# Product brief: bench screwdriving robot (Y-theta)

**Who needs it and why**
- Assemblers of small appliances who drive M4 screws by hand and want every screw picked up, driven and torque-checked by machine.

**What it is**
- A bench-mounted robot with one straight horizontal travel, one swinging arm and one vertical stroke. It carries its own screwdriving tool and one screw.

**Performance**
- Horizontal travel: 200 mm at 1,000 mm/s
- Swing: 180° at 360°/s
- Vertical stroke: 100 mm at 720 mm/s
- Tightening: 1 to 5 N·m at up to 1,100 rpm, with up to 200 N on the bit
- Reaches every screw point on a 260 × 130 mm area while the work stays still
- Returns to the same hole within 0.1 mm

**Must fit**
- Cross-recessed pan-head screws, ISO 7045 M4, 10 to 18 mm long, blown in by a feeder through a 12 × 9 mm hose
- Work whose screw faces lie 120 mm above the robot's mounting face, with nothing taller
- A guard with 1,050 mm of headroom, in a dry indoor hall
- Compressed air at 6 bar, and a separate cabinet with 200 V motor amplifiers

**Safety and service**
- When the stop circuit opens, the tool must not drop and the air must stop
- The robot must know that it holds a screw before it drives
- A worn bit is changed on the line with hand tools

**Limits**
- Mass: 45 kg at most, for a two-person lift

**Business**
- 300 robots a year
- Build cost: €8,000 at most, without cabinet and feeder
- Tooling: €15,000 at most for the whole product
- Maker: a machining and sheet-metal shop that buys its motion parts. Its tumbler takes parts up to 150 mm long; longer edges are brushed by hand.

# The design

## Design decisions

**1. How long the arm must be.** With 200 mm of travel and radius R, the depth reached across a 260 mm width is 200 − (R − √(R² − 130²)). R = 150 mm gives 125 mm, which is too little. R = 200 mm gives 152 mm, so the arm takes 200 mm. The bit's 200 N then puts 40 N·m on the swing bearing.

**2. A slide that draws back from the work.** A fixed beam with a carriage on it would always hang over the work. I fix a short saddle, 188 mm long, to the column and let the whole 426 mm slide body travel. The price is about 23 kg of moving mass (estimate) and a slide whose rear stands 377 mm behind the column's centre when retracted.

- At full reach the bit is 623 mm ahead of the middle of the guide blocks. Measured from the rear pair, 200 N × 0.685 m over the 123 mm spacing is 1.1 kN on the front pair, or 0.6 kN a block against 11.4 kN rated.
- A 200 W servo on a 20 mm lead gives 0.64 × 2π × 0.85 / 0.020 = 171 N, and 1,000 mm/s at 3,000 rpm. That moves 23 kg at 7.4 m/s², so full speed comes within 68 mm.
- The rails hang under the body's roof, and a strip closes the underside.

**3. A swing joint without backlash.** 0.1 mm at 200 mm is 1.7 arcmin. A planetary gear with 3 arcmin of play would lose 0.17 mm. I use a 50:1 strain-wave set with the same 200 W servo upright on the axis: 0.64 × 50 × 0.75 = 24 N·m, and 360°/s at 3,000 rpm. The set is rated at 25 N·m.

- One 40 × 65 × 10 crossed-roller bearing carries the arm. 2 × 40 N·m / 0.052 m = 1.5 kN, against 10.6 kN rated.
- Eight M5 screws hold the flexspline by friction: 8 × 9 kN × 0.15 × 12 mm = 130 N·m, against a 50 N·m peak.
- The arm is milled aluminium, 74 mm deep and hollow from below, with 8 mm walls, to save swinging mass.
- An 8 mm pin on the arm meets bumpers 3° beyond each limit. About 6 J taken in 9 mm peaks near 1.3 kN.

**4. A head that stays under the guard.** The driver's top is at 793 mm. The vertical drive is 435 mm long; stacked above the driver it would reach 1,228 mm, over the 1,050 mm headroom. It therefore stands beside the driver, with its ball screw 52 mm behind the bit.

- That offset loads the guide: 200 N × 52 mm / 56 mm block spacing = 186 N a block, against 4.61 kN.
- A 100 W servo on a 12 mm lead gives 0.32 × 2π × 0.9 / 0.012 = 151 N, and 720 mm/s at 3,600 rpm.
- Pressing with 200 N while the pipe's spring adds 34 N and the 2.7 kg carriage takes off 26 N needs 208 N. That is below the 450 N peak, but by heating it may fill only about half the cycle.

**5. Catching a loose screw and letting it go.** A chuck that travelled to the hole would bring its 38 mm wide body down to the work. Instead the chuck stays on the arm, and an 11 mm pipe with a 10 mm nozzle tip goes down through it.

- The feeder blows the screw into two spring-closed jaws. Their funnel narrows to 4.4 mm, so the 8 mm head stays above.
- The nozzle takes the head in an 8.2 mm mouth, wedges the jaws apart and carries the screw down.
- The pipe floats 17 mm on a spring. It stops on the work while the bit, 15 mm behind the mouth, goes on.
- The head shuts a 6.5 mm bore in the nozzle. At −60 kPa that holds 2.0 N, and the change of vacuum tells a switch that a screw is there.

**6. Torque down a thin pipe.** The bought driver's 9.5 mm square turns a pinned joint, a 7 mm holder and a screwed-in bit. In the holder, 5 N·m makes 185 MPa at the rim round the bit's thread, and about 4 × 74 = 300 MPa at the edge of the 3 mm pin hole. Fatigue there, with the bit's preload, is still to be worked out. The pipe's 8 mm bore leaves 0.5 mm all round for the vacuum.

**7. Power loss.** Only the vertical axis can fall, so only its motor has a brake. The 24 V that holds the brake open also opens the air valve, so one cut closes both.

**8. Fourteen lines across three moving axes.** They leave a box on the column through a drag chain with eleven links. Five end under the swing lid. Nine go on through a 36 mm conduit, which arches over the swing axis so that its far end moves only on a 37 mm radius. The screw hose is tied outside it. No two of the ten M16 and M25 connectors share both size and key.

## Making

- **Column, slide body, saddle, vertical frame:** extruded 6063, sawn, with seats and shoulders milled. At 300 a year I expect the four dies to pay, and slots and screw ports come with the section. Castings would need more tooling and the same machining.
- **Base plate:** milled S235, nickel plated.
- **Cap, arm, brackets, end plates, bearing and motor blocks, carriage, foot:** milled 6061, with pocket corners rounded for the cutter. The motor adapter is turned.
- **Output flange:** turned C45, with its seal land hardened and ground. Bearing nut and flexspline washer are turned C45; seal ring, chuck holder and chuck body are milled C45.
- **Covers, box, strips, retainers and sheet brackets:** laser-cut and, where needed, bent or rolled, in steel, 304 or aluminium. Bends have an inside radius of one thickness, and clinch nuts carry threads where the sheet is too thin. Pieces over 150 mm long have their edges brushed, not tumbled.
- **Joint housing, sleeve and its nut:** turned free-cutting steel. **Joint and bit holder:** 42CrMo4, turned; the holder is hardened and ground.
- **Pipe:** 304 tube, ground. **Nozzle:** 420, turned and hardened. **Chuck inlet:** turned 303. **Bushes and collar:** turned bronze.
- **Jaws:** milled O1, hardened. **Springs:** coiled. **Hose guide:** milled acetal. **I/O board:** etched and placed FR4.
- **Bought:** servos, driver, bit, strain-wave set, ball screws, rails, bearings, couplings, seals, bumpers, air parts, chain, conduit, connectors and fasteners.

## Assembly and service

1. Dowel and screw the column to the base; add slot nuts and cap.
2. Build the Y drive. Lay the motor's leads in the slide's roof channel, then fit rails, drive, nut bracket and saddle. Tighten the ball nut last, with the saddle run to the fixed bearings.
3. Build the swing unit upward from bearing to motor, fit it to the slide, and close the slide.
4. Bolt the slide to the cap; add arm, plugs, lid and cover.
5. Build the vertical slide, bolt it to the arm, and cover it.
6. Fit driver, joint and bit, then sleeve with pipe, then chuck.
7. Add box, chain, conduit, lines and hose.

To change a bit, lower the tool, pin the spindle through its housing, unscrew the nozzle, then unscrew the bit by its flats below the jaws.

## Check against the brief

- **Travels:** met; 200 mm, 180° and 100 mm, with bumpers beyond the Y and swing limits by 5 mm and 3°, and beyond the vertical ones by 5 mm.
- **Speeds:** met by lead, ratio and motor speed.
- **Tightening:** met by the driver's rating; 5 N·m is its peak, 2 N·m its continuous torque. By heating, 5 N·m may fill (2/5)² = 16% of the cycle, or 0.4 s in 2.5 s. Its transducer checks each screw.
- **200 N on the bit:** to be tested; the vertical motor gives it for short pressing, but its heating and the bought driver's thrust limit are open until both makers give figures.
- **Area:** met; 152 mm deep across 260 mm.
- **Work at 120 mm:** met; the bit reaches down to 107 mm, the jaws end at 143 mm, and an 18 mm screw hangs to about 137 mm.
- **0.1 mm return:** to be tested, but first the pipe's 0.08 mm play in its bushes must shrink: alone it lets the nozzle stray about 0.09 mm each way at the work.
- **Screws and hose:** sizes met; catching to be tested over all lengths.
- **Headroom:** 920 mm with the conduit at rest; to be tested over the whole swing.
- **Mass:** met by estimate, 37 kg.
- **Air and cabinet:** met; 6 bar parts and 200 V motors.
- **Stop circuit:** met for the robot's own air, by the closed-at-rest valve; the feeder must cut its own blast. For the tool it isn't shown yet: the brake need hold only 0.05 N·m, but it loses its 24 V together with the motor's power, and the drop until it closes must be calculated.
- **Screw sensing:** to be tested; the switch is set to −40 kPa.
- **Bit change:** met, with no work under the tool; the bit's flats then stand at 119 to 127 mm, below the jaws at 143 mm.
- **Cost and tooling:** not costed; parts and dies must be priced before release. One servo type on two axes, extrusions and no castings or moulds serve both limits.

**Weak spots**

- The pipe's spring has little fatigue margin at 410 to 700 MPa; its wire grade must be fixed, and it needs a life test.
- Dry jaws take an estimated 9 N to open, from about 14 N available.
- The left head cover's 1 mm roof can be bent by a knock; a stiffening fold isn't in the model yet.
- Slide, conduit and hose need free room behind the column, to about 570 mm from its centre; the buyer must say whether the guard has it.

design.py (build123d, millimetres) builds the pieces and their assembly, and ends with product, the parts list, where each made piece names the folder of its shop programs. Its other words: bodies: what moves as one, the first standing still; joins: how the copies of a body hold; joints: a tree, each at 0 in the pose drawn; stops: copies that meet at the end of a range; loops: pins that close a linkage; couples: gears, screws, belts and cables; followers: pushed along until they touch; springs: their two ends; cables: drawn only; order: each copy with the way it comes from, and how far; show: about six seconds of the product at work; stands: false if it is held, hung or bolted down; mounted: what a wall, door or bench holds; in_place: wound, tied or threaded where it sits; yearly: how many are made in a year; spec: the ratings, loads, sizes and flows of such a product; drives: what moves each axis; tools: tool points with their payload; unit: two parts of one bought reducer or screw. Part 1 of 5:

FILE: design.py
"""Y-theta screwdriving robot: a travelling slide on a column, a swing arm, and a Z head with driver, pickup pipe and jaw chuck."""

import functools
import math

from build123d import *


# ---- Axes
Y_STROKE, Z_STROKE, OVERRUN = 200, 100, 5  # the bumpers stand OVERRUN beyond each limit
SWING_RANGE, SWING_POSE = 180, 45
ARM_RADIUS = 200
SWING_Y = -172
Y_LEAD, Z_LEAD, SWING_RATIO = 20, 12, 50
PIPE_FLOAT, JAW_SWING = 17, 8

# ---- Fasteners and fits
PITCH = {3: 0.5, 4: 0.7, 5: 0.8, 6: 1, 8: 1.25}
TAP_DRILL = {3: 2.5, 4: 3.3, 5: 4.2, 6: 5, 8: 6.8}
CLEAR = {3: 3.4, 4: 4.5, 5: 5.5, 6: 6.6, 8: 9, 10: 11}
SINK_D = {3: 6.2, 4: 7.5, 5: 9.5, 6: 11, 8: 14}
SINK = {3: 3.4, 4: 4.4, 5: 5.4, 6: 6.5, 8: 8.5}
CAP_HEAD = {3: (5.5, 2.5), 4: (7, 3), 5: (8.5, 4), 6: (10, 5), 8: (13, 6)}  # ISO 4762: head, key
BUTTON_HEAD = {3: (5.7, 1.65, 2), 4: (7.6, 2.2, 2.5)}  # ISO 7380: head, height, key
DOWEL, DOWEL_L, DOWEL_HOLE = 5, 16, 9
SHORT_DOWEL_L, SHORT_DOWEL_HOLE = 12, 7
DOWEL_FLOAT = 0.5  # the second dowel of each pair, or the one beside a pilot, enters a slot, which leaves their distance free by this each way
LEAD_IN, PILOT_PLAY, PRESS, SEAM = 0.5, 0.03, 0.04, 0.4
EDGE_BREAK = 0.2  # brushed onto the cut edges of pieces that are too large to tumble
NIP = 0.3  # a clamped bearing stands this proud of its seat: a pair may be 0.24 under its width, and is still clamped
SHOULDER_W, SHOULDER_H = 4, 3  # the milled edges that rails and guide blocks are pushed against
CLINCH_NUT = {3: (4.2, 6.3, 1.5), 4: (5.4, 7.9, 2), 6: (8.7, 11, 4)}  # self-clinching nuts carry the threads in sheet: hole, body, height
CLINCH_HOLE = {size: nut[0] for size, nut in CLINCH_NUT.items()}
SLOT_8 = (8.2, 4.3, 16, 12)  # T-slot 8: opening, lip, width, depth
SLOT_5 = (5.2, 1.8, 9, 6.2)  # T-slot 5


def grid(across, along):
    return [(a, b) for a in across for b in along]


def pair(a):
    return (-a, a)


def ring(diameter, count, start=0):
    turns = [math.radians(start + 360 * k / count) for k in range(count)]
    return [(diameter / 2 * math.cos(t), diameter / 2 * math.sin(t)) for t in turns]


def shifted(spots, a=0, b=0):
    return [(p + a, q + b) for p, q in spots]


# ---- Base and column
BASE_W, BASE_L, BASE_T, PLATE_CORNER = 146, 170, 14, 5
TABLE_BOLTS = grid(pair(62), [-74]) + grid(pair(46), [74])  # the rear two stand clear of the junction box, where a socket reaches them
TABLE_DOWELS, TABLE_DOWEL = grid([0], pair(74)), 8
COLUMN_W, COLUMN_H, COLUMN_R, COLUMN_SLOT = 120, 315, 10, 30
COLUMN_CORE, COLUMN_BOSS, COLUMN_BAY = 90, 38, (34, 110)  # the hollow
COLUMN_PORTS, COLUMN_DOWELS, COLUMN_THREAD = grid(pair(46), pair(46)), grid(pair(52), [0]), 22
CAP_W, CAP_Y, CAP_T = 150, (-62, 150), 24
CAP_Z = BASE_T + COLUMN_H

# ---- Both ball screws, measured from the shoulder at the fixed bearings
FIXED_BEARING, FLOAT_BEARING = (10, 26, 8), (8, 22, 7)
FIXED_SEAT = 2 * FIXED_BEARING[2] - NIP
JOURNAL, DRIVE_END, DRIVE_D, FLOAT_END = 28, 40, 8, 10
LOCKNUT_D, LOCKNUT_L = 20, 10
COUPLING_D, COUPLING_L, COUPLING_AT, SHAFT_TIP = 25, 26, 29, 42
BEARING_WALL, BEARING_SHOULDER, COUPLING_BORE, COUPLING_WAY = 20, 22, 27, 20
RETAINER_W, RETAINER_T, RETAINER_SCREWS = 36, 3, grid(pair(14), pair(14))
Y_BUMPER, SWING_BUMPER, BUMPER = (16, 20, 4), (12, 20, 4), (12, 11, 4)  # diameter, length, stud
Y_SQUEEZE = 8  # two bumpers take the slide's 12 J at full speed within this
STUD = 6
# flange, pilot, bolt circle, flange thickness, length, shaft, shaft length
SERVO_200, SERVO_100 = (60, 50, 70, 6.5, 80, 11, 30), (40, 30, 46, 5, 112, 8, 25)
PILOT_H, BOOT, BOOT_W, BOOT_Z = 3, 7, 17, (-50, -34)
# The 200 W motor has two keyed sockets side by side, for power and encoder. Socket and plug: width, length, height; the plug's ear: screw, reach, thickness
LEAD_SOCKET, LEAD_PLUG, LEAD_PLUG_EAR, LEAD_KEYS = (7, 20, 5), (10, 30, 10), (9, 13, 3), (5, -5)
LEAD_X, LEAD_Z = 5.2, -42
NUT_FLOAT = 0.5  # each ball nut has this play in its seat and round its screws, which are tightened last, with the nut run up to the fixed bearings
# screw, nut body, nut length, flange, flange thickness, flats, screw holes
Y_NUT = (15, 32, 38, 53, 10, 38, grid(pair(18.2), pair(10.5)))
Z_NUT = (12, 24, 36, 40, 8, 30, grid(pair(11.3), pair(11.3)))
# rail: width, height, hole pitch, screw, counterbore depth; block: height, gap, width, length, steel length, holes, thread depth
Y_GUIDE = (15, 15, 60, 4, 5.3, 28, 4.3, 34, 61.4, 39.4, grid(pair(13), pair(13)), 5)
Z_GUIDE = (15, 10, 40, 3, 4.5, 16, 4, 32, 42.1, 26.7, grid(pair(10), pair(12.5)), 4)

# ---- Y slide, measured from the ball screw's axis at the body's front end
SLIDE_Y, SLIDE_Z = -57, 401
BODY_W, BODY_L, BODY_TOP, BODY_BOTTOM, BODY_EDGE = 152, 426, 41, -45, 3
BODY_SLOTS, SLOT_ENTRY = (-25, -5), (14, 3)  # the lips are cut away at the rear, where slot nuts drop in: length, radius
BODY_WALL, SKIRT, SKIRT_TOP, ROOF, RAIL_SEAT, RAIL_RIB = 8.5, 2.2, -32, 31, 27, 38
LEAD_WAY, LEAD_WINDOW, LEAD_WINDOW_Y = (18, 7), (24, 36), 32  # the motor's leads lie in a channel, and their sockets pass up through a window
BODY_PORTS_5, BODY_PORTS_4 = grid((-68, -55, 55, 68), [34]), grid(pair(71.5), (-15, 18))
BODY_DOWELS = grid(pair(42), [34])
GREASE_HOLES = grid((12, BODY_L / 2, 311, BODY_L - 12), [7])  # in the right side, each shut by a screw
FRONT_T, REAR_T = 11, 8
Y_RAIL_X, Y_RAIL_L = 48, BODY_L - 6
Y_RAIL_EDGE, Y_BLOCK_EDGE = Y_RAIL_X + Y_GUIDE[0] / 2, Y_RAIL_X + Y_GUIDE[7] / 2
SADDLE_Y, SADDLE_WING, SADDLE_BEAM, SADDLE_VOID = OVERRUN + Y_SQUEEZE, 71.5, (31, 66.7), (15, 18, -16)
SADDLE_L = BODY_L - Y_BUMPER[1] - OVERRUN - Y_STROKE - SADDLE_Y
SADDLE_BOTTOM, SADDLE_TOP = CAP_Z + CAP_T - SLIDE_Z, RAIL_SEAT - Y_GUIDE[5]
SADDLE_FLOOR, WING_TOP, STRIP_WAY, BLOCK_SEAT = (-42, -32), -33.5, 54, -36.5
SADDLE_BOLTS, SADDLE_WASHER_T = grid(pair(66), (7, 131, SADDLE_L - 7)), 1.6  # their heads stand out under the cap, each on a plain and a spring washer
SADDLE_DOWELS = grid(pair(60), [83])
Y_BLOCKS = grid(pair(Y_RAIL_X), (34, 157))
Y_BLOCK_SCREWS = [spot for block in Y_BLOCKS for spot in shifted(Y_GUIDE[10], *block)]
NUT_BRACKET_W, NUT_BRACKET_T, NUT_BRACKET_TOP, NUT_BRACKET_Y = 56, 16, 24, Y_BUMPER[1] + OVERRUN
NUT_BRACKET_SCREWS, NUT_BRACKET_DOWELS = grid(pair(22), [NUT_BRACKET_T / 2]), grid(pair(10), [NUT_BRACKET_T / 2])
Y_SHOULDER, Y_BLOCK_W, Y_BLOCK_L = 273, 60, SHAFT_TIP + SERVO_200[6]
Y_CHAMBER, Y_BLOCK_BOLTS, Y_BLOCK_DOWELS = (36, 40, 18), grid(pair(24), (10, 46)), grid(pair(24), [28])
Y_FRONT_BUMPERS, Y_REAR_BUMPERS = grid(pair(19), [-21]), grid(pair(Y_RAIL_X), [-33])  # they meet the nut bracket and the saddle's beams
STRIP_W, STRIP_T, STRIP_SCREW = 105, 1.5, 12
KEEPER_W, KEEPER_Y, KEEPER_T, KEEPER_SCREWS = 38, (52, 260), 1, grid(pair(14), (62, 250))
HATCH, HATCH_WINDOW, HATCH_Y = (62, 72, 1.5), (44, 60), 383  # over the motor's plugs; unplugged, the motor slides out to the rear, with its sockets in the channel
HATCH_SCREWS = shifted(grid(pair(27), pair(26)), 0, HATCH_Y)
PLUG_PLATE, PLUG_PLATE_Y, PLUG_PLATE_T = (70, 70, 24), 60, 1.5  # width, height, foot
PLUG_SPOTS, PLUG_PLATE_SCREWS, PLUG_D, SLIDE_EARTH = grid(pair(18), (20, 54)), grid(pair(24), [15]), 16, (0, 37)

# ---- Swing unit, measured from the swing axis at the bracket's underside
SWING_Z = 355
SWING_REAR = SLIDE_Y - FRONT_T - SWING_Y
BRACKET_W, BRACKET_H, BRACKET_POCKET = 86, 60, (62, 34, 50, 65)
BRACKET_BOLTS, BRACKET_DOWELS = grid(pair(30), (10, 43)), grid(pair(30), [26])
ROLLER_BEARING, ROLLER_PITCH, ROLLER_Z = (40, 65, 10), 52, 4
SEAL_RING_D, SEAL_RING_T, SEAL_RING_SCREWS = 82, 10, ring(73, 8, 22.5)
SEAL_CHAMFER = 1.8  # an O-ring is squeezed between this chamfer and the seal ring's pilot and face
LIP_SEAL = (45, 58, 7)
STOP_PIN, STOP_PIN_R, STOP_PIN_L, STOP_PIN_UP = 8, 49, 28, 12
STOP_PIN_HOLE = STOP_PIN - 0.03
EAR_X, EAR_Y, EAR_FILLET = STOP_PIN_R + SWING_BUMPER[0] / 2, (26.5, 38.5), 4.1  # each bumper takes the arm's 6 J at full speed in 9 of its length
EAR_STUDS = grid(pair(STOP_PIN_R), [-5.5])
ROLLER_TOP = ROLLER_Z + ROLLER_BEARING[2]
BEARING_NUT, NUT_PINS, NUT_PIN = (39, 51, 7), ring(45, 4), (3, 4)  # thread M39 x 1, outside, height; the holes for a pin spanner
FLANGE_RELIEFS = ((ROLLER_Z, ROLLER_Z + 1), (ROLLER_TOP - 1, ROLLER_TOP + 1))  # for the grinding wheel and the threading tool
CUP_Z, CUP_PILOT, CUP_PILOT_H = ROLLER_TOP + BEARING_NUT[2] + 2, 16, 4
# strain wave cup set, size 20
SPLINE_D, SPLINE_T, TEETH_D, CUP_L, CUP_BOSS, CUP_BOSS_T, CUP_ROOM = 70, 7.5, 50.8, 21.3, 32, 4.3, 54
SPLINE_SCREWS, CUP_SCREWS, CUP_WASHER_T = ring(62, 12), ring(24, 8), 3
WAVE_HUB, WAVE_H, KEY_W, KEY_L = 21, 12.2, 4, 10
SPLINE_Z = CUP_Z + CUP_L
ADAPTER_T, ADAPTER_SPIGOT, ADAPTER_SCREWS = SPLINE_Z + SERVO_200[6] - BRACKET_H, 4.5, ring(78, 4)
CORD, GROOVE_W, GROOVE_H = 1.5, 2, 1.15  # O-ring cord and its groove
COVER_W, COVER_T, COVER_NOSE, COVER_SEAM, COVER_REAR = 90, 1, -15, 113, 328
POST_L, POSTS = 120, grid(pair(35), [41])
LID_T, LID_SKIRT, LID_FOOT, LID_SCREWS = 1.5, 16, 16, grid(pair(28), [COVER_REAR + 9])
COVER_H = BRACKET_H + POST_L + LID_T
COVER_STEP = SLIDE_Z + BODY_TOP - SWING_Z
COVER_SCREWS, GROMMETS = grid((26, 105), [172]), grid((198, 251, 304), [111])
GROMMET = (44, 34, 3.5)  # rim, hole in the sheet, rim height
GROMMET_BORE = 17  # the middle one is split, and a slot as wide runs down from its hole, so that the lid lifts off past the plugged cables

# ---- Arm, measured from the swing axis at its top face
ARM_Z, ARM_H, ARM_HUB, ARM_W, ARM_L, ARM_BLEND = 342, 74, 84, 64, 95, 20
ARM_WALL, ARM_DECK, ARM_END, ARM_RECESS = 8, 16, 24, 4  # hollow from below
ARM_SCREWS, ARM_DOWEL, ARM_DOWEL_D = ring(33, 6), ring(33, 1, 30), 4
ARM_BOLTS, ARM_DOWELS = grid(pair(20), (-62, -12)), grid(pair(20), [-37])

# ---- Head, measured from the middle of the frame's back at its foot: x outward
HEAD_Z, HEAD_W, HEAD_D, HEAD_H, HEAD_T = 218, 76, 77, 600, 1
FRAME_W, FRAME_D, FRAME_H, FRAME_BACK, FRAME_WALL = HEAD_W - 2 * HEAD_T, 55, 594, 10, 4
WINDOW_W, WINDOW_TOP, HEAD_GROMMET, HEAD_GROMMET_X = 56, 572, (26, 20, 2), 18
LEAD_SLOT = 8  # the Z motor's leads lift out through it, so that the left cover comes off
HEAD_SCREWS, HEAD_FRONT_SCREWS = [(5, 22), (5, 409), (50, 419)], grid(pair(32), [13])
Z_AXIS, Z_SHOULDER, Z_RAIL = 53, 413, (182, 406)
Z_SEAT, Z_GROOVE = FRAME_BACK - 2, (-Z_GUIDE[0] / 2, Z_GUIDE[0] / 2 + 1)  # the rail lies against one wall of a milled groove
Z_BLOCK_W, Z_BLOCK_FRONT, Z_BLOCK_L = 48, 74, SHAFT_TIP + SERVO_100[6]
Z_CHAMBER, Z_BLOCK_BOLTS, Z_BLOCK_DOWELS, Z_BUMPER = (28, 34, 15), grid(pair(14), (14, 55)), grid(pair(14), [34]), (27, 0)
CARRIAGE_L, CARRIAGE_W, CARRIAGE_T, TONGUE_W = 100, 54, 12, 10
CARRIAGE_Z, CARRIAGE_X = Z_SHOULDER - BUMPER[1] - OVERRUN - CARRIAGE_L, Z_SEAT + Z_GUIDE[5]
CARRIAGE_BOSS, CARRIAGE_BOSS_X, TONGUE_X, Z_BLOCKS = (38, 62), 70, 78, (22, 78)
Z_BLOCK_SCREWS = [(across, block + along) for block in Z_BLOCKS for along, across in Z_GUIDE[10]]
END_BLOCK_T, END_BLOCK_BOLTS, END_BLOCK_DOWELS = 24, grid(pair(14), [17]), grid(pair(14), [6])
END_BLOCK_Z = CARRIAGE_Z - Z_STROKE - OVERRUN - BUMPER[1] - END_BLOCK_T
FOOT_W, FOOT_FRONT_W, FOOT_H, FOOT_FLOOR, FOOT_BOLTS = 65, 73, 32, 6, grid(pair(20), [12])
FOOT_DOWELS = grid(pair(20), [24])
FRAME_DOWELS, FRAME_SCREWS = FOOT_DOWELS + shifted(END_BLOCK_DOWELS, 0, END_BLOCK_Z), FOOT_BOLTS + shifted(END_BLOCK_BOLTS, 0, END_BLOCK_Z)
FOOT_REBATE = (Z_BLOCK_FRONT - 0.3, FOOT_H - 6)  # the front strip's end lies in it, behind the chuck holder
Z_STRIP_W, Z_STRIP_T, Z_STRIP_SCREWS = 32, 2, grid(pair(8), (END_BLOCK_Z + END_BLOCK_T - 7, Z_SHOULDER + 10))
BIT_X = ARM_RADIUS - ARM_L
CONDUIT_PLATE, CONDUIT_SHELF, CONDUIT_PLATE_T = ((-22, 60), (493, 568)), ((-86, -26), -30, 516), 3
CONDUIT_SCREWS, CONDUIT_X = grid((12, 45), [530]), -58
PLUG_FLANGE, HEAD_PLUG_SPOTS = 73, grid((-73, -47), [60])  # the Z motor's two connectors stand on the bracket's top flange
HEAD_EARTH = (-33, 27)
AIR_PLATE, AIR_PLATE_T, AIR_PLATE_FACE, AIR_PLATE_SCREWS = (44, 30, (282, 392)), 1.5, -5, grid([14], (304, 364))
AIR_PLATE_Y = AIR_PLATE_FACE + AIR_PLATE_T / 2
EJECTOR_AT, EJECTOR_D, EJECTOR_CLIPS = (-21, -14.5, 245), 17, (290, 380)
FILTER_AT, SWITCH_AT = (-18, 20, 372), (-38, AIR_PLATE_FACE, 326)
FILTER_SCREWS = grid(pair(8), [66])
HOSE_PLATE, HOSE_PLATE_T, HOSE_Y = (58, (402, 430), 70), 2, 58
HOSE_BAR, HOSE_BAR_SCREWS, HOSE_X, HOSE_EYE = (14, 24, 6), grid((24, 48), [HOSE_Y]), 120, 17

# ---- Driver and pickup, measured from the driver's flange on the bit's axis
DRIVER_Z = 369
DRIVER_CASE, DRIVER_MOTOR, DRIVER_PILOT, DRIVER_SCREWS = (52, 48), (40, 206), 30, ring(43, 4, 45)
DRIVER_PLUG, SMALL_PLUG = (39, 19, 51, 66), (29, 13, 10, 117, 35)
SQUARE, SQUARE_Z = 9.5, (-21, -9)  # 3/8 inch square drive
SHELF_T, DRIVER_WALL, DRIVER_WALL_Z, DRIVER_BRACKET_W = 7, 9, (-35, 28), 56
TONGUE_Y = (CARRIAGE_W - TONGUE_W) / 2
TONGUE_SCREWS, TONGUE_DOWELS, TONGUE_DOWEL = grid(pair(TONGUE_Y), (-25, 16)), grid(pair(TONGUE_Y), [-4]), 3  # the dowels set the driver parallel to the Z rail
HOUSING_D, HOUSING_L, HOUSING_FLANGE, HOUSING_BORE, SCALLOP = 42, 39, 4, 22, 9
SLEEVE_D, SLEEVE_L, SLEEVE_TOP, SLEEVE_END, PORT = 25, 50.5, (20, 9), (22, 8.5), -29
SLEEVE_BORE, SPRING_BORE, SPRING_SEAT, SPINDLE_SEAL = 15, 14, 3.5, (7, 14, 4)  # the seal's open side faces the room, whose pressure shuts its lip
SLEEVE_Z = -SHELF_T - HOUSING_L
SLEEVE_FLAT = (SLEEVE_TOP[0] / 2 - 1, (2, 7))  # a set screw in this notch holds the sleeve, with its port to the front
LOCK_HOLE, LOCK_Z = 3.5, -23  # a 3 mm pin through housing and joint holds the spindle while the bit is changed
SLEEVE_NUT_D, SLEEVE_NUT_H, SLEEVE_NUT_FLOOR, SLEEVE_NUT_FLATS, SLEEVE_NUT_GRIP, SLEEVE_NUT_SCREW = 29, 13, 3, 27, 7, 9.5
BUSH_L, BUSH_FLANGE, BUSH_PLAY = 10, (19, 1.5), 0.08
COLLAR_D, COLLAR_L, COLLAR_THREAD = 14.7, 6.5, 10
COLLAR_Z = SLEEVE_Z - SLEEVE_L + BUSH_L
PIPE_D, PIPE_BORE, PIPE_L, FINE_PITCH = 11, 8, 269, 0.75
PIPE_Z = COLLAR_Z + COLLAR_L - PIPE_L
# The screw's path is for M4 pan heads to ISO 7045, 8 across and 10 to 18 long; a screw shorter than 1.1 heads would tumble.
NOZZLE_L, NOZZLE_TIP, NOZZLE_THREAD, NOZZLE_MOUTH, NOZZLE_BORE = 46, (10, 14), (9, 10.5), (8.2, 14), 6.8
NOZZLE_LIP = (9, 4)  # thin, so that it is over the screw's head before it meets the jaws
NOZZLE_SEAT = (6.5, 2)  # the head's dome shuts this bore just ahead of the bit: -20 kPa empty, -60 with a screw, and the switch is set to -40
SPANNER, NOZZLE_FLATS, PIPE_FLATS = 10, (30, 38), (200, 208)  # the nozzle is tightened against the pipe, whose flats stay between its bushes
JOINT_D, JOINT_L, JOINT_SOCKET, JOINT_PINS = 18, 26, 10, ((-15, 3), (-30, 3))
JOINT_SQUARE = SQUARE_Z[1] - SQUARE_Z[0] + 0.5
HOLDER_D, BIT_D, BIT_L, BIT_THREAD, BIT_SETBACK = 7, 6, 80, (5, 8), NOZZLE_MOUTH[1] + 1
HOLDER_LEAD = (6.2, 1.5)  # eases the seal's lip on
# Point PH2 to ISO 8764-1: g and its two cones; b, e, l, and the flutes' floor, flank and rise angles
BIT_POINT, BIT_FLUTE, BIT_FLUTE_ANGLES = (2.29, 18, 26.5), (1.54, 1.1, 4.4), (140, 92, 5.75)
BIT_RUN_OUT, BIT_FLATS = 4, (5, (12, 20))
BIT_Z = PIPE_Z - NOZZLE_L + BIT_SETBACK
HOLDER_L = SQUARE_Z[1] - JOINT_L + JOINT_SOCKET - BIT_Z - BIT_L
# The pipe's spring works from 20 to 34 N at each screw, 410 to 700 MPa, under the wire's fatigue limit
PIPE_SPRING, JAW_SPRING = (13.6, 1.2, 11, 57), (6.3, 0.7, 5, 13.5)  # outside, wire, coils, free length

# ---- Chuck, measured from the holder's underside on the bit's axis
CHUCK_Z, SHANK_D, SHANK_L = -3, 20, 35
HOLDER_H, HOLDER_FLANGE, HOLDER_NOSE, HOLDER_SLIT = 37, (54, 8), (28, 20), 2
HOLDER_BOLTS, PINCH_SCREWS = grid(pair(21), [22]), grid([14.5], (9, 26))
HOLDER_DOWELS, HOLDER_DOWEL, HOLDER_DOWEL_OUT = grid(pair(21), [10]), 4, 4  # with the foot's dowels they set the chuck on the bit's axis
HOLDER_CHAMFER, PINCH_SINK = 6, 6
HOLDER_CROSS_SLIT = (-12, 17)  # parts the two clamps
HOLDER_BACK = HEAD_D - HEAD_T - BIT_X
CHUCK_D, CHUCK_W, CHUCK_H, CHUCK_BORE, CHUCK_CORE = 24, 38, 49, 11.8, 17
INLET_ANGLE, INLET_D, INLET_BORE, INLET_L = 30, 10.5, 8.6, 32
INLET_SHANK, INLET_SEAT, INLET_MOUTH, INLET_ROOT, INLET_GROOVES = 11, 10, (9, 4), 10.1, ((21.5, 23), (25, 26.5))  # the hose, 12 x 9, is pushed over the grooves
INLET_LAND = CHUCK_D / 2 + 3
INLET_FACE = INLET_LAND * math.sin(math.radians(INLET_ANGLE)) + CHUCK_H * math.cos(math.radians(INLET_ANGLE))
JAW_W, JAW_PLAY, JAW_LEVER, JAW_TAIL, JAW_TIP = 17.8, 0.1, (11, 18), -2, (5, -72)
JAW_NOSE = (11, 7)  # it narrows to this width over this length
JAW_PIVOT, JAW_PIN, JAW_SPRING_Z, JAW_SPRING_Y = (14.5, -17), 3, -7, (7, 16)
JAW_PIN_HOLE, JAW_BORE = JAW_PIN - 0.02, JAW_PIN + 0.08  # the ground pin is pressed into the body's ears, and the jaw swings free on it
JAW_POCKET, JAW_POCKET_R = JAW_SPRING[0] + 1, 0.5
JAW_PAD, JAW_GAP = (-42, -37), 0.1  # each jaw shuts on the body, which keeps the funnel on the bit's axis
# Each half of the funnel is a 90 degree V: a guide that the nozzle passes freely, a steep ramp on which the screw's head lies, and the throat.
# The nozzle wedges the ramps apart with 9 N dry; the pipe's spring gives 20 N, less 6 of vacuum lift
JAW_TOP, JAW_FUNNEL_L, JAW_GUIDE, JAW_RAMP, JAW_RAMP_L, JAW_THROAT, JAW_ROOT_R = -CHUCK_H - 0.5, 14, 9, 35, 7.5, 4.4, 2
JAW_KNEE = Pos(0, (JAW_THROAT / 2 - JAW_ROOT_R) * math.sqrt(2), JAW_TOP - JAW_FUNNEL_L)
JAW_SLOPE = JAW_KNEE * Rot(-JAW_RAMP, 0, 0)
JAW_GROOVES = [JAW_SLOPE * Pos(0, 0, JAW_RAMP_L) * Rot(JAW_RAMP - JAW_GUIDE, 0, 0), JAW_SLOPE, JAW_KNEE]  # guide, ramp and throat: z runs along the middle of the root's radius

# ---- Junction box, measured from its corner at the column's side, front, bottom
BOX_AT, BOX_W, BOX_L, BOX_H = (-COLUMN_W / 2, -62, 16), 134, 230, 210
BOX_T, CHASSIS_T, BOX_LIP, BOX_SILL = 1, 1.5, 13.5, 19  # the cover's left side ends on a sill that is folded up from the floor
BOX_BOLTS = grid([y - BOX_AT[1] for y in pair(COLUMN_SLOT)], (35, 175))
BOX_FRONT_SCREWS, BOX_REAR_SCREWS = grid([-8.5], (10, BOX_H - 10)), grid([-BOX_W + 8], (30, BOX_H - 20))
INDICATOR, INDICATOR_AT = (28, 20, 20, 14), (-24, 186)
SOCKETS, SOCKET_D = [(-100, 145), (-100, 95), (-100, 45), (-50, 45)], 25  # motors, encoders, driver, I/O
AIR_UNION, UNION_D = (-50, 145), 16
FEED_BRACKET, FEED_T, FEED_AT = (30, 46, 46), 2, (-8, 32, 97)  # foot, reach, height; the hose coupling's place behind the box
FEED_SCREWS = grid([FEED_AT[0] - 20], [FEED_AT[2] + z for z in pair(16)])
ROOF_TONGUE_W = 48  # shuts the slot by which the cover passes the cables
BOARD, BOARD_AT, BOARD_POST = (80, 60, 1.6), (172, 110), 10
BOARD_HOLES = grid(pair(BOARD[0] / 2 - 4), pair(BOARD[1] / 2 - 4))
BOARD_PLUGS, BOARD_PLUG_Y = {"J1": (-12, -1), "J2": (20, 1), "J3": (22, -1), "J4": (0, 1), "J5": (-20, 1)}, 22  # x, and lower or upper edge
VALVE_AT, VALVE_SCREWS, BOX_EARTHS = (-60, 110), grid(pair(7), [0]), grid([200], (188, 172, 156))

# ---- Drag chain, conduit and hose
CHAIN_X, CHAIN_START, CHAIN_PITCH, CHAIN_W, CHAIN_H = -122, (118, 262), 50, 74, 38
CHAIN_HEADINGS = (0, 0, 0, 0, 3, 33, 71, 109, 147, 176, 180)
CHAIN_LYING, CHAIN_BEND = 3, (-7, 44)
CHAIN_PLATE, CHAIN_PIN, CHAIN_FOOT, CHAIN_END_L = 4, 10, 22, 48
CHAIN_SCREWS, CHAIN_DIMPLE = grid(pair(25), (24, 40)), (7, 1.5, 22)  # the dimple in each side plate: diameter, depth, place
CHAIN_PIVOTS = [CHAIN_START]
for heading in map(math.radians, CHAIN_HEADINGS):
    CHAIN_PIVOTS.append((CHAIN_PIVOTS[-1][0] + CHAIN_PITCH * math.cos(heading), CHAIN_PIVOTS[-1][1] + CHAIN_PITCH * math.sin(heading)))
PLATE_T = 3
SHELF_W, SHELF_Y, SHELF_H, SHELF_Z = 102, (58, 140), 75, CHAIN_START[1] - CHAIN_FOOT
SHELF_SCREWS, CABLE_GAP, CABLE_GAP_Y = grid([113], (27, 57)), (36, 34), 88
ANGLE_L, ANGLE_FOOT, ANGLE_Z = 75, 45, (12, 72)
TRAY_W, TRAY_Y, TRAY_DROP, TRAY_Z = 87, (140, 268), 77, CHAIN_PIVOTS[-1][1] + CHAIN_FOOT
TRAY_SCREWS = grid((152, 256), [SLIDE_Z + z for z in BODY_SLOTS])
CONDUIT_FOOT = (-119, 180)
CONDUIT_D, CONDUIT_ROOT, CONDUIT_WALL, CONDUIT_PITCH = 36, 30.4, 0.8, 7
CONDUIT_RISE, CONDUIT_R, CONDUIT_ARC, TIES = 647, 255, 105, (218, 640)
CONDUIT_RIBS = (97, 12)  # in the arch, which goes with the slide, and in the end that goes with the arm
GLAND_D, GLAND_H, GLAND_THREAD, GLAND_STUB, GLAND_SEAT, GLAND_CLAW = 48, 50, 40, 16, 20, 0.6
GLAND_FINGERS, GLAND_FINGER_T, GLAND_SLIT = 6, 1.2, 1  # the sprung collet that carries the claws
GUARD, GUARD_POSTS = (72, 50, 2), grid(pair(29), [0])
HOSE_D, HOSE_BORE, POWER_D, CABLE_D, TUBE_D, GAUGE_TUBE_D, EARTH_D = 12, 9, 6.5, 5, 6, 4, 3
# The lines in the chain, with their diameters, in three rows of a height and a pitch; the thick ones take the tightest bend
LINE_ROWS = [(7, 7.5, {"driver power": POWER_D, "Z power": POWER_D, "swing power": POWER_D, "Y power": POWER_D}),
             (0, 6.5, {"air": TUBE_D, "driver encoder": CABLE_D, "Z encoder": CABLE_D, "swing encoder": CABLE_D, "Y encoder": CABLE_D}),
             (-6.5, 6.5, {"transducer": CABLE_D, "brake": 4, "switch": 3, "head earth": EARTH_D, "slide earth": EARTH_D})]
LINES = {line: d for *_, row in LINE_ROWS for line, d in row.items()}
LINE_SPOTS = {line: (pitch * (k - (len(row) - 1) / 2), z) for z, pitch, row in LINE_ROWS for k, line in enumerate(row)}
CLAMP_W, CLAMP_Y, CLAMP_H, CLAMP_SCREWS = 37, (9, 19), 34, grid(pair(10), [14])

# ---- Where the units stand
UP, DOWN, AHEAD, BEHIND, LEFT, RIGHT = (0, 0, 1), (0, 0, -1), (0, -1, 0), (0, 1, 0), (-1, 0, 0), (1, 0, 0)


def frame(origin, z_dir=UP, x_dir=None):
    return Location(Plane(origin, x_dir or (BEHIND if z_dir[0] and not z_dir[2] else RIGHT), z_dir))


WORLD = Location()
SLIDE = Pos(0, SLIDE_Y, SLIDE_Z)
SADDLE = SLIDE * Pos(0, SADDLE_Y, 0)
NUT_BRACKET = SLIDE * Pos(0, NUT_BRACKET_Y, 0)
Y_DRIVE = SLIDE * frame((0, Y_SHOULDER, 0), BEHIND)  # z runs from the shoulder to the motor
Y_MOTOR = SLIDE * frame((0, Y_SHOULDER + Y_BLOCK_L, 0), AHEAD)
Y_NUT_AT = NUT_BRACKET * frame((0, NUT_BRACKET_T, 0), AHEAD)
PLUGS = SLIDE * Pos(0, PLUG_PLATE_Y, BODY_TOP)
SWING = Pos(0, SWING_Y, SWING_Z)
SWING_MOTOR = SWING * frame((0, 0, BRACKET_H + ADAPTER_T), DOWN, LEFT)
ARM = Pos(0, SWING_Y, ARM_Z) * Rot(0, 0, SWING_POSE - 90)
OUTPUT = SWING * Rot(0, 0, SWING_POSE - 90)
HEAD = ARM * Pos(ARM_L, 0, HEAD_Z - ARM_Z)
Z_DRIVE = HEAD * Pos(Z_AXIS, 0, Z_SHOULDER)
Y_SHAFT, Z_SHAFT = Y_DRIVE * Pos(0, 0, -NIP), Z_DRIVE * Pos(0, 0, -NIP)
Z_MOTOR = Z_DRIVE * frame((0, 0, Z_BLOCK_L), DOWN, AHEAD)
CARRIAGE = HEAD * Pos(0, 0, CARRIAGE_Z)
Z_NUT_AT = CARRIAGE * frame((Z_AXIS, 0, CARRIAGE_BOSS[0]), UP, BEHIND)
TOOL = HEAD * Pos(BIT_X, 0, DRIVER_Z)
CHUCK = HEAD * Pos(BIT_X, 0, CHUCK_Z)
INLET = Pos(0, 0, -CHUCK_H) * Rot(0, INLET_ANGLE, 0)  # in the chuck: z runs up the inlet
JAWS = [CHUCK, CHUCK * Rot(0, 0, 180)]
BOX = Pos(*BOX_AT)
BOARD_ON = BOX * frame((-BOARD_POST, *BOARD_AT), LEFT, AHEAD)
VALVE = BOX * Pos(*VALVE_AT, CHASSIS_T)
SHELF = Pos(-COLUMN_W / 2, 0, SHELF_Z)
TRAY = Pos(-BODY_W / 2, 0, TRAY_Z)
CHAIN_ENDS = [Pos(CHAIN_X, *CHAIN_PIVOTS[0]) * Rot(0, 0, 180), Pos(CHAIN_X, *CHAIN_PIVOTS[-1]) * Rot(180, 0, 0)]
LINKS = [Pos(CHAIN_X, *pivot) * Rot(heading, 0, 0) for pivot, heading in zip(CHAIN_PIVOTS, CHAIN_HEADINGS)]
GLANDS = [Pos(*CONDUIT_FOOT, TRAY_Z + PLATE_T), HEAD * Pos(CONDUIT_X, 0, CONDUIT_SHELF[2])]
CONDUIT_SPAN = Vector(GLANDS[1].position.X - CONDUIT_FOOT[0], GLANDS[1].position.Y - CONDUIT_FOOT[1], 0)
CONDUIT = frame((*CONDUIT_FOOT, 0), UP, CONDUIT_SPAN.normalized())  # the conduit arches in this frame's XZ plane


# ======== Features that many pieces share ========

LOW, HIGH = (Align.CENTER, Align.CENTER, Align.MIN), (Align.CENTER, Align.CENTER, Align.MAX)
CUT = Mode.SUBTRACT


def on(normal, level, spots):
    """Places on the face at this level that looks along normal; spots are its other two coordinates, in x, y, z order."""
    k = [abs(n) for n in normal].index(1)
    return [frame((*spot[:k], level, *spot[k:]), normal) for spot in spots]


def block(x, y, z, mode=Mode.ADD):
    """A box between two values on each axis."""
    with Locations((min(x), min(y), min(z))):
        Box(abs(x[1] - x[0]), abs(y[1] - y[0]), abs(z[1] - z[0]), align=Align.MIN, mode=mode)


def rod(diameter, z0, z1, spot=(0, 0), mode=Mode.ADD):
    with Locations((*spot, min(z0, z1))):
        Cylinder(diameter / 2, abs(z1 - z0), align=LOW, mode=mode)


def holes(places, diameter, depth):
    with Locations(*places):
        Cylinder(diameter / 2, depth, align=HIGH, mode=CUT)


def tapped(places, size, depth):
    """Blind threads, drilled two and a half pitches deeper."""
    holes(places, TAP_DRILL[size], depth + 2.5 * PITCH[size])
    holes(places, size, depth)


def counterbored(places, size, through, sink=None):
    holes(places, CLEAR[size], through)
    holes(places, SINK_D[size], sink or SINK[size])


def seat(places, diameter, depth, lead_in=LEAD_IN):
    """A bore with a lead-in chamfer."""
    holes(places, diameter, depth)
    with Locations(*places):
        Cone(diameter / 2, diameter / 2 + lead_in, lead_in, align=HIGH, mode=CUT)


def dowel_slot(place, diameter, depth):
    """Holds a dowel across the place's x, and leaves it free along it."""
    with BuildSketch(place) as slot:
        SlotCenterToCenter(2 * DOWEL_FLOAT, diameter)
    extrude(slot.sketch, -depth, mode=CUT)


def hole_and_slot(places, diameter=DOWEL, depth=DOWEL_HOLE):
    """Takes a pair of dowels: the hole places the piece, and the slot, which points at the hole, keeps it from turning."""
    holes(places[:1], diameter, depth)
    dowel_slot(places[1], diameter, depth)


def flats(across, span):
    """Two flats for a spanner on round work along Z."""
    for way in pair(1):
        block((way * across / 2, way * across), pair(across), span, CUT)


def outline(plane, points, radius=0):
    with BuildSketch(plane) as shape:
        with BuildLine():
            Polyline(*dict.fromkeys(points), close=True)
        make_face()
        if radius:
            fillet(shape.vertices(), radius)
    return shape.sketch


def prism(shape, way, start, end, mode=Mode.ADD):
    """Extrudes a sketch from start to end along an axis."""
    extrude(shape.moved(Pos(Vector(way) * start)), end - start, dir=way, mode=mode)


def turned(points, mode=Mode.ADD):
    """Revolves an outline of (diameter, z) about Z."""
    revolve(outline(Plane.XZ, [(d / 2, z) for d, z in points]), Axis.Z, mode=mode)


def rounded(plane, centre, width, height, radius):
    with BuildSketch(plane) as shape:
        with Locations(centre):
            RectangleRounded(width, height, radius)
    return shape.sketch


def hexagon(across_flats, z0, z1, mode=Mode.ADD):
    with BuildSketch() as shape:
        RegularPolygon(across_flats / 2, 6, major_radius=False)
    prism(shape.sketch, UP, z0, z1, mode)


def folded(plane, points, thickness):
    """The section of a sheet about its middle line, with square bends whose inside radius is one thickness."""
    path, radius = [Vector(point) for point in points], 1.5 * thickness
    ways = [(b - a).normalized() for a, b in zip(path, path[1:])]
    ends = [path[0], *[corner + shift * radius for corner, a, b in zip(path[1:], ways, ways[1:]) for shift in (-a, b)], path[-1]]
    with BuildSketch(plane) as shape:
        with BuildLine():
            sides = [[end + Vector(-ways[k // 2].Y, ways[k // 2].X) * side for k, end in enumerate(ends)] for side in pair(thickness / 2)]
            for side in sides:
                for k, (a, b) in enumerate(zip(side, side[1:])):
                    TangentArc(a, b, tangent=ways[k // 2]) if k % 2 else Line(a, b)
            for end in (0, -1):
                Line(sides[0][end], sides[1][end])
        make_face()
    return shape.sketch


def break_edges(sheet, thickness, size):
    """Breaks a sheet's outline on both sides; a size of 0 leaves it as the laser cuts it."""
    sides = [face for face in sheet.faces() if 2 * face.area > thickness * sum(edge.length for edge in face.edges())]
    edges = [edge for face in sides for edge in face.outer_wire().edges()]
    if size:
        chamfer([edge for edge in edges if edges.count(edge) == 1], size)


def t_slot(slot):
    """The outline of a T-slot in a face at x = 0 that looks along +x."""
    opening, lip, width, depth = slot
    half = [(1, opening / 2), (-lip, opening / 2), (-lip, width / 2), (-depth + width / 8, width / 2), (-depth, width * 3 / 8)]
    return half + [(x, -y) for x, y in reversed(half)]


def mirrored(half):
    """A whole outline from its +x half."""
    return half + [(-x, y) for x, y in reversed(half)]


def rail_holes(guide, length):
    count = int((length - 12) // guide[2]) + 1
    return [(k - (count - 1) / 2) * guide[2] for k in range(count)]


def motor_holes(servo):
    return ring(servo[2], 4, 45)


CENTRE = [(0, 0)]
Y_RAIL_SCREWS = grid(pair(Y_RAIL_X), [BODY_L / 2 + y for y in rail_holes(Y_GUIDE, Y_RAIL_L)])
Z_RAIL_L, Z_RAIL_MID = Z_RAIL[1] - Z_RAIL[0], sum(Z_RAIL) / 2
Z_RAIL_SCREWS = grid([0], [Z_RAIL_MID + z for z in rail_holes(Z_GUIDE, Z_RAIL_L)])
STRIP_SCREWS = grid(pair(STRIP_SCREW), (-FRONT_T / 2, BODY_L + REAR_T / 2))


# ======== Base and column ========

def make_base_plate():
    with BuildPart() as plate:
        block(pair(BASE_W / 2), pair(BASE_L / 2), (0, BASE_T))
        chamfer(plate.edges().filter_by(Axis.Z), PLATE_CORNER)
        holes(on(UP, BASE_T, TABLE_BOLTS), CLEAR[10], BASE_T)
        holes(on(UP, BASE_T, TABLE_DOWELS), TABLE_DOWEL, BASE_T)
        counterbored(on(DOWN, 0, COLUMN_PORTS), 8, BASE_T)
        holes(on(UP, BASE_T, COLUMN_DOWELS), DOWEL, DOWEL_HOLE)
    return plate.part


def column_section():
    with BuildSketch() as core:
        Rectangle(COLUMN_CORE, COLUMN_CORE)
        Rectangle(*COLUMN_BAY)
        with Locations(*grid(pair(COLUMN_BOSS + 10), pair(COLUMN_BOSS + 10))):
            Rectangle(20, 20, mode=CUT)
        fillet(core.vertices(), 3)
    with BuildSketch() as section:
        RectangleRounded(COLUMN_W, COLUMN_W, COLUMN_R)
        add(core.sketch, mode=CUT)
        with PolarLocations(COLUMN_W / 2, 4):
            with Locations(*grid([0], pair(COLUMN_SLOT))):
                Polygon(*t_slot(SLOT_8), align=None, mode=CUT)
        with Locations(*COLUMN_PORTS):
            Circle(TAP_DRILL[8] / 2, mode=CUT)
    return section.sketch


def make_column():
    with BuildPart() as column:
        extrude(column_section(), COLUMN_H)
        holes(on(DOWN, 0, COLUMN_PORTS) + on(UP, COLUMN_H, COLUMN_PORTS), 8, COLUMN_THREAD)
        holes(on(UP, COLUMN_H, COLUMN_DOWELS), DOWEL, DOWEL_HOLE)
        hole_and_slot(on(DOWN, 0, COLUMN_DOWELS))
    return column.part


def make_column_cap():
    saddle = SLIDE_Y + SADDLE_Y
    with BuildPart() as cap:
        block(pair(CAP_W / 2), CAP_Y, (0, CAP_T))
        chamfer(cap.edges().filter_by(Axis.Z), PLATE_CORNER)
        counterbored(on(UP, CAP_T, COLUMN_PORTS), 8, CAP_T)
        holes(on(DOWN, 0, shifted(SADDLE_BOLTS, 0, saddle)), CLEAR[6], CAP_T)
        holes(on(UP, CAP_T, shifted(SADDLE_DOWELS, 0, saddle)), DOWEL, DOWEL_HOLE)
        hole_and_slot(on(DOWN, 0, COLUMN_DOWELS))
    return cap.part


# ======== Y slide: the saddle stands on the column and the body travels ========

def body_section(stock=0):
    """stock: what the extrusion carries on the roof, the rail seats and their shoulders."""
    side, (way_w, way_h), back, crest = BODY_W / 2, LEAD_WAY, Y_RAIL_EDGE + SHOULDER_W, RAIL_SEAT - SHOULDER_H
    half = [(side - BODY_EDGE, BODY_TOP), (side, BODY_TOP - BODY_EDGE), (side, BODY_BOTTOM), (side - SKIRT, BODY_BOTTOM), (side - SKIRT, SKIRT_TOP),
            (side - BODY_WALL, SKIRT_TOP), (side - BODY_WALL, RAIL_SEAT + 1), (back, RAIL_SEAT + 1), (back, crest), (Y_RAIL_EDGE - stock, crest), (Y_RAIL_EDGE - stock, RAIL_SEAT - stock),
            (RAIL_RIB, RAIL_SEAT - stock), (RAIL_RIB, ROOF - stock), (way_w / 2, ROOF - stock), (way_w / 2, ROOF + way_h)]
    with BuildSketch(Plane.XZ) as section:
        Polygon(*mirrored(half)[::-1], align=None)
        with Locations(*[Location((x, z), 0 if x > 0 else 180) for x, z in grid(pair(side), BODY_SLOTS)]):
            Polygon(*t_slot(SLOT_5), align=None, mode=CUT)
        for size, ports in ((5, BODY_PORTS_5), (4, BODY_PORTS_4)):
            with Locations(*ports):
                Circle(TAP_DRILL[size] / 2, mode=CUT)
    return section.sketch


def make_y_body():
    (entry, entry_r), (_, lip, slot_w, _) = SLOT_ENTRY, SLOT_5
    with BuildPart() as body:
        prism(body_section(), BEHIND, 0, BODY_L)
        holes(on(AHEAD, 0, BODY_PORTS_5), 5, 13)
        holes(on(AHEAD, 0, BODY_PORTS_4) + on(BEHIND, BODY_L, BODY_PORTS_4), 4, 11)
        holes(on(AHEAD, 0, BODY_DOWELS), DOWEL, DOWEL_HOLE)
        holes(on(RIGHT, BODY_W / 2, GREASE_HOLES), 4, BODY_WALL)
        tapped(on(DOWN, RAIL_SEAT, Y_RAIL_SCREWS), 4, 8)
        hole_and_slot(on(DOWN, ROOF, shifted(Y_BLOCK_DOWELS, 0, Y_SHOULDER)), DOWEL, SHORT_DOWEL_HOLE)
        tapped(on(DOWN, ROOF, KEEPER_SCREWS), 3, 6)
        counterbored(on(UP, BODY_TOP, shifted(Y_BLOCK_BOLTS, 0, Y_SHOULDER)), 5, BODY_TOP - ROOF)
        holes(on(UP, BODY_TOP, shifted(PLUG_PLATE_SCREWS, 0, PLUG_PLATE_Y) + shifted(LID_SCREWS, 0, SWING_Y - SLIDE_Y)), 4, BODY_TOP - ROOF)
        tapped(on(UP, BODY_TOP, HATCH_SCREWS), 3, 6)
        for y, window in ((LEAD_WINDOW_Y, LEAD_WINDOW), (HATCH_Y, HATCH_WINDOW)):
            prism(rounded(Plane.XY, (0, y), *window, 6), UP, ROOF, BODY_TOP, CUT)
        for way, z in grid(pair(1), BODY_SLOTS):
            prism(rounded(Plane.YZ, (BODY_L, z), 2 * entry, slot_w, entry_r), (way, 0, 0), BODY_W / 2 - lip, BODY_W / 2, CUT)
    return body.part


def saddle_section(stock=0):
    """stock: what the extrusion carries on the faces that seat."""
    (inner, outer), (void_w, void_h, void_z), crest = SADDLE_BEAM, SADDLE_VOID, SADDLE_TOP + SHOULDER_H
    half = [(STRIP_WAY, SADDLE_FLOOR[0]), (STRIP_WAY, SADDLE_BOTTOM - stock), (SADDLE_WING, SADDLE_BOTTOM - stock), (SADDLE_WING, WING_TOP), (outer, WING_TOP),
            (outer, crest), (Y_BLOCK_EDGE - stock, crest), (Y_BLOCK_EDGE - stock, SADDLE_TOP + stock), (inner, SADDLE_TOP + stock), (inner, SADDLE_FLOOR[1] + stock)]
    with BuildSketch(Plane.XZ) as section:
        Polygon(*mirrored(half), align=None)
        with Locations(*grid(pair(Y_RAIL_X), [void_z])):
            RectangleRounded(void_w, void_h, 3, mode=CUT)
    return section.sketch

def make_y_saddle():
    with BuildPart() as saddle:
        prism(saddle_section(), BEHIND, 0, SADDLE_L)
        block((-SADDLE_WING, 0), (0, SADDLE_L), (SADDLE_TOP, SADDLE_TOP + SHOULDER_H), CUT)  # the right blocks lie against their shoulder, and the left ones follow their rail
        tapped(on(DOWN, SADDLE_BOTTOM, SADDLE_BOLTS), 6, 9.5)
        hole_and_slot(on(DOWN, SADDLE_BOTTOM, SADDLE_DOWELS))
        counterbored(on(DOWN, SADDLE_BOTTOM, Y_BLOCK_SCREWS), 4, SADDLE_TOP - SADDLE_BOTTOM, BLOCK_SEAT - SADDLE_BOTTOM)
        counterbored(on(DOWN, SADDLE_FLOOR[0], shifted(NUT_BRACKET_SCREWS, 0, NUT_BRACKET_Y - SADDLE_Y)), 5, SADDLE_FLOOR[1] - SADDLE_FLOOR[0])
        hole_and_slot(on(DOWN, SADDLE_FLOOR[0], shifted(NUT_BRACKET_DOWELS, 0, NUT_BRACKET_Y - SADDLE_Y)), DOWEL, SADDLE_FLOOR[1] - SADDLE_FLOOR[0])
    return saddle.part


def make_y_nut_bracket():
    with BuildPart() as bracket:
        block(pair(NUT_BRACKET_W / 2), (0, NUT_BRACKET_T), (SADDLE_FLOOR[1], NUT_BRACKET_TOP))
        chamfer(bracket.edges().filter_by(Axis.Y).group_by(Axis.Z)[-1], 6)
        seat(on(BEHIND, NUT_BRACKET_T, CENTRE), Y_NUT[1] + NUT_FLOAT, NUT_BRACKET_T)
        counterbored(on(AHEAD, 0, Y_NUT[6]), 4, NUT_BRACKET_T)  # the nut's screws are reached from the body's open front
        tapped(on(DOWN, SADDLE_FLOOR[1], NUT_BRACKET_SCREWS), 5, 13)
        holes(on(DOWN, SADDLE_FLOOR[1], NUT_BRACKET_DOWELS), DOWEL, DOWEL_HOLE)
    return bracket.part


def drive_bores(servo, length):
    """Bearing seat, retainer threads, coupling way and motor seat of a motor block, along Z from the screw's shoulder."""
    seat(on(DOWN, 0, CENTRE), FIXED_BEARING[1], FIXED_SEAT)
    rod(BEARING_SHOULDER, 0, BEARING_WALL + 1, mode=CUT)
    tapped(on(DOWN, 0, RETAINER_SCREWS), 3, 6)
    seat(on(UP, length, CENTRE), servo[1], PILOT_H + 0.5)
    holes(on(UP, length, CENTRE), COUPLING_BORE, COUPLING_WAY)
    tapped(on(UP, length, motor_holes(servo)), 4, 8.5)


def make_y_motor_block():
    width, length, depth = Y_CHAMBER
    with BuildPart() as housing:
        block(pair(Y_BLOCK_W / 2), (-ROOF, Y_BLOCK_W / 2), (0, Y_BLOCK_L))
        prism(rounded(Plane.XZ, (0, BEARING_WALL + length / 2), width, length, 6.5), BEHIND, -depth, Y_BLOCK_W / 2, CUT)
        drive_bores(SERVO_200, Y_BLOCK_L)
        tapped(on(AHEAD, -ROOF, Y_BLOCK_BOLTS), 5, 13)
        holes(on(AHEAD, -ROOF, Y_BLOCK_DOWELS), DOWEL, SHORT_DOWEL_HOLE)
    return housing.part


def make_bearing_retainer():
    with BuildPart() as plate:
        extrude(rounded(Plane.XY, (0, 0), RETAINER_W + 2, RETAINER_W + 2, 4), RETAINER_T)
        rod(BEARING_SHOULDER, 0, RETAINER_T, mode=CUT)
        holes(on(UP, RETAINER_T, RETAINER_SCREWS), CLEAR[3], RETAINER_T)
    return plate.part


def slide_end(thickness):
    """An end of the slide from y = 0, with the strip's recess and the holes for the lower ports."""
    side = BODY_W / 2
    half = [(side - BODY_EDGE, BODY_TOP), (side, BODY_TOP - BODY_EDGE), (side, BODY_BOTTOM), (STRIP_WAY + 3, BODY_BOTTOM), (STRIP_WAY - 1, BODY_BOTTOM + STRIP_T)]
    prism(outline(Plane.XZ, mirrored(half)), BEHIND, 0, thickness)
    holes(on(AHEAD, 0, BODY_PORTS_4), CLEAR[4], thickness)
    tapped(on(DOWN, BODY_BOTTOM + STRIP_T, grid(pair(STRIP_SCREW), [thickness / 2])), 3, 6)


def make_y_front_block():
    rise = SWING_Z - SLIDE_Z
    with BuildPart() as end:
        slide_end(FRONT_T)
        counterbored(on(AHEAD, 0, BODY_PORTS_5), 5, FRONT_T)
        seat(on(BEHIND, FRONT_T, CENTRE), FLOAT_BEARING[1], FRONT_T)
        counterbored(on(BEHIND, FRONT_T, shifted(BRACKET_BOLTS, 0, rise)), 6, FRONT_T)
        for dowels in (shifted(BRACKET_DOWELS, 0, rise), BODY_DOWELS):
            hole_and_slot(on(BEHIND, FRONT_T, dowels), DOWEL, FRONT_T)
        holes(on(BEHIND, FRONT_T, Y_FRONT_BUMPERS), Y_BUMPER[2], FRONT_T)
    return end.part


def make_y_rear_plate():
    with BuildPart() as end:
        slide_end(REAR_T)
        holes(on(AHEAD, 0, Y_REAR_BUMPERS), Y_BUMPER[2], REAR_T)
    return end.part


def make_y_strip(deburr=EDGE_BREAK):  # closes the underside and passes through the saddle
    with BuildPart() as strip:
        block(pair(STRIP_W / 2), (-FRONT_T, BODY_L + REAR_T), (0, STRIP_T))
        holes(on(DOWN, 0, STRIP_SCREWS), CLEAR[3], STRIP_T)
        break_edges(strip, STRIP_T, deburr)
    return strip.part


def make_lead_keeper(deburr=EDGE_BREAK):  # keeps the Y motor's leads off the ball screw
    with BuildPart() as keeper:
        extrude(rounded(Plane.XY, (0, sum(KEEPER_Y) / 2), KEEPER_W, KEEPER_Y[1] - KEEPER_Y[0], 3), KEEPER_T)
        holes(on(DOWN, 0, KEEPER_SCREWS), CLEAR[3], KEEPER_T)
        break_edges(keeper, KEEPER_T, deburr)
    return keeper.part


def make_y_hatch():
    width, length, t = HATCH
    with BuildPart() as hatch:
        extrude(rounded(Plane.XY, (0, HATCH_Y), width, length, 4), t)
        holes(on(UP, t, HATCH_SCREWS), CLEAR[3], t)
    return hatch.part


def make_plug_plate():
    (width, height, foot), t = PLUG_PLATE, PLUG_PLATE_T
    with BuildPart() as plate:
        prism(folded(Plane.YZ, [(foot, t / 2), (-t / 2, t / 2), (-t / 2, height)], t), RIGHT, -width / 2, width / 2)
        holes(on(BEHIND, 0, PLUG_SPOTS), PLUG_D + 0.4, t)
        holes(on(UP, t, PLUG_PLATE_SCREWS) + on(BEHIND, 0, [SLIDE_EARTH]), CLEAR[4], t)
    return plate.part


# ======== Swing unit ========

def make_swing_bracket():
    pocket_w, pocket_l, pocket_h, pocket_y = BRACKET_POCKET
    with BuildPart() as bracket:
        rod(BRACKET_W, 0, BRACKET_H)
        block(pair(BRACKET_W / 2), (0, SWING_REAR), (0, BRACKET_H))
        prism(rounded(Plane.XY, (0, pocket_y), pocket_w, pocket_l, 8.5), UP, BRACKET_H - pocket_h, BRACKET_H, CUT)
        rod(CUP_ROOM, 0, BRACKET_H, mode=CUT)
        seat(on(DOWN, 0, CENTRE), ROLLER_BEARING[1], ROLLER_TOP, SEAL_CHAMFER)
        seat(on(UP, BRACKET_H, CENTRE), SPLINE_D, BRACKET_H - SPLINE_Z)
        tapped(on(DOWN, 0, SEAL_RING_SCREWS), 3, 11)
        tapped(on(UP, SPLINE_Z, SPLINE_SCREWS), 3, 10)
        tapped(on(UP, BRACKET_H, ADAPTER_SCREWS + POSTS), 4, 12)
        tapped(on(BEHIND, SWING_REAR, BRACKET_BOLTS), 6, 14)
        holes(on(BEHIND, SWING_REAR, BRACKET_DOWELS), DOWEL, DOWEL_HOLE)
    return bracket.part


def make_seal_ring():  # clamps the output bearing, holds the lip seal and carries the swing stops
    with BuildPart() as ring_:
        with BuildSketch() as plan:
            Circle(SEAL_RING_D / 2)
            with Locations((0, sum(EAR_Y) / 2)):
                Rectangle(2 * EAR_X, EAR_Y[1] - EAR_Y[0])
            fillet([v for v in plan.vertices() if round(v.Y, 3) in EAR_Y and abs(v.X) < EAR_X - 1], EAR_FILLET)
        prism(plan.sketch, UP, -SEAL_RING_T, -NIP)
        rod(ROLLER_BEARING[1] - PILOT_PLAY, -NIP, ROLLER_Z)
        seat(on(UP, ROLLER_Z, CENTRE), LIP_SEAL[1], ROLLER_Z + LIP_SEAL[2] + 0.5)
        rod(LIP_SEAL[0] + 3, -SEAL_RING_T, 0, mode=CUT)
        counterbored(on(DOWN, -SEAL_RING_T, SEAL_RING_SCREWS), 3, SEAL_RING_T)
        holes(on(AHEAD, EAR_Y[0], EAR_STUDS), SWING_BUMPER[2], EAR_Y[1] - EAR_Y[0])
    return ring_.part


OUTPUT_BOTTOM, OUTPUT_THREAD_TOP, SEAL_LAND = ARM_Z - ARM_RECESS - SWING_Z, CUP_Z - 1, LIP_SEAL[0] - PILOT_PLAY


def make_output_flange(stock=0):  # the cup is bolted solid on its top face, and the seal runs on a hardened and ground land
    """stock: what land and journal carry for grinding."""
    land, journal, pilot, thread, c = SEAL_LAND, ROLLER_BEARING[0], CUP_PILOT - PILOT_PLAY, BEARING_NUT[0], LEAD_IN
    (shoulder, low), (high, start), top = *FLANGE_RELIEFS, CUP_Z + CUP_PILOT_H
    neck, root, more, edge = journal - 0.6, thread - 1.6, 2 * stock, c + stock
    with BuildPart() as flange:
        turned([(0, OUTPUT_BOTTOM), (land - 2 * c, OUTPUT_BOTTOM), (land + more, OUTPUT_BOTTOM + edge), (land + more, shoulder - 2 * edge), (land - 2 * c, shoulder), (neck, shoulder), (neck, low),
                (journal + more, low), (journal + more, high - edge), (journal - 2 * c, high), (root, high), (root, start), (thread, start), (thread, OUTPUT_THREAD_TOP - 0.8), (root, OUTPUT_THREAD_TOP),
                (CUP_BOSS, OUTPUT_THREAD_TOP), (CUP_BOSS, CUP_Z), (pilot, CUP_Z), (pilot, top - c), (pilot - 2 * c, top), (0, top)])
        tapped(on(UP, CUP_Z, CUP_SCREWS), 5, 11)
        tapped(on(DOWN, OUTPUT_BOTTOM, ARM_SCREWS), 5, 9.5)
        dowel_slot(frame((*ARM_DOWEL[0], OUTPUT_BOTTOM), DOWN, (*ARM_DOWEL[0], 0)), ARM_DOWEL_D, SHORT_DOWEL_HOLE)  # radial: the land centres the arm, and the dowel only clocks it
    return flange.part


def make_bearing_nut():  # clamps the bearing's inner ring on the flange, at 50 N m with threadlocker
    (thread, outside, height), c = BEARING_NUT, LEAD_IN
    with BuildPart() as nut:
        turned([(thread, 0), (outside, 0), (outside, height - c), (outside - 2 * c, height), (thread, height)])
        holes(on(UP, height, NUT_PINS), *NUT_PIN)
    return nut.part


def make_flexspline_washer():
    with BuildPart() as washer:
        rod(CUP_BOSS, 0, CUP_WASHER_T)
        rod(CUP_PILOT, 0, CUP_WASHER_T, mode=CUT)
        holes(on(UP, CUP_WASHER_T, CUP_SCREWS), CLEAR[5], CUP_WASHER_T)
    return washer.part


GROOVE_Z = (-(ADAPTER_SPIGOT + GROOVE_W) / 2 + 0.25, -(ADAPTER_SPIGOT - GROOVE_W) / 2 + 0.25)


def make_motor_adapter():
    spigot, pilot, c = SPLINE_D - PILOT_PLAY, SERVO_200[1], LEAD_IN
    with BuildPart() as adapter:
        turned([(pilot, -ADAPTER_SPIGOT), (spigot - 2 * c, -ADAPTER_SPIGOT), (spigot, c - ADAPTER_SPIGOT), (spigot, GROOVE_Z[0]), (SPLINE_D - 2 * GROOVE_H, GROOVE_Z[0]),
                (SPLINE_D - 2 * GROOVE_H, GROOVE_Z[1]), (spigot, GROOVE_Z[1]), (spigot, 0), (BRACKET_W, 0), (BRACKET_W, ADAPTER_T - c), (BRACKET_W - 2 * c, ADAPTER_T),
                (pilot + 2 * GROOVE_W, ADAPTER_T), (pilot + 2 * GROOVE_W, ADAPTER_T - GROOVE_H), (pilot, ADAPTER_T - GROOVE_H)])
        holes(on(UP, ADAPTER_T, ADAPTER_SCREWS), CLEAR[4], ADAPTER_T)
        tapped(on(UP, ADAPTER_T, motor_holes(SERVO_200)), 4, 8.5)
    return adapter.part
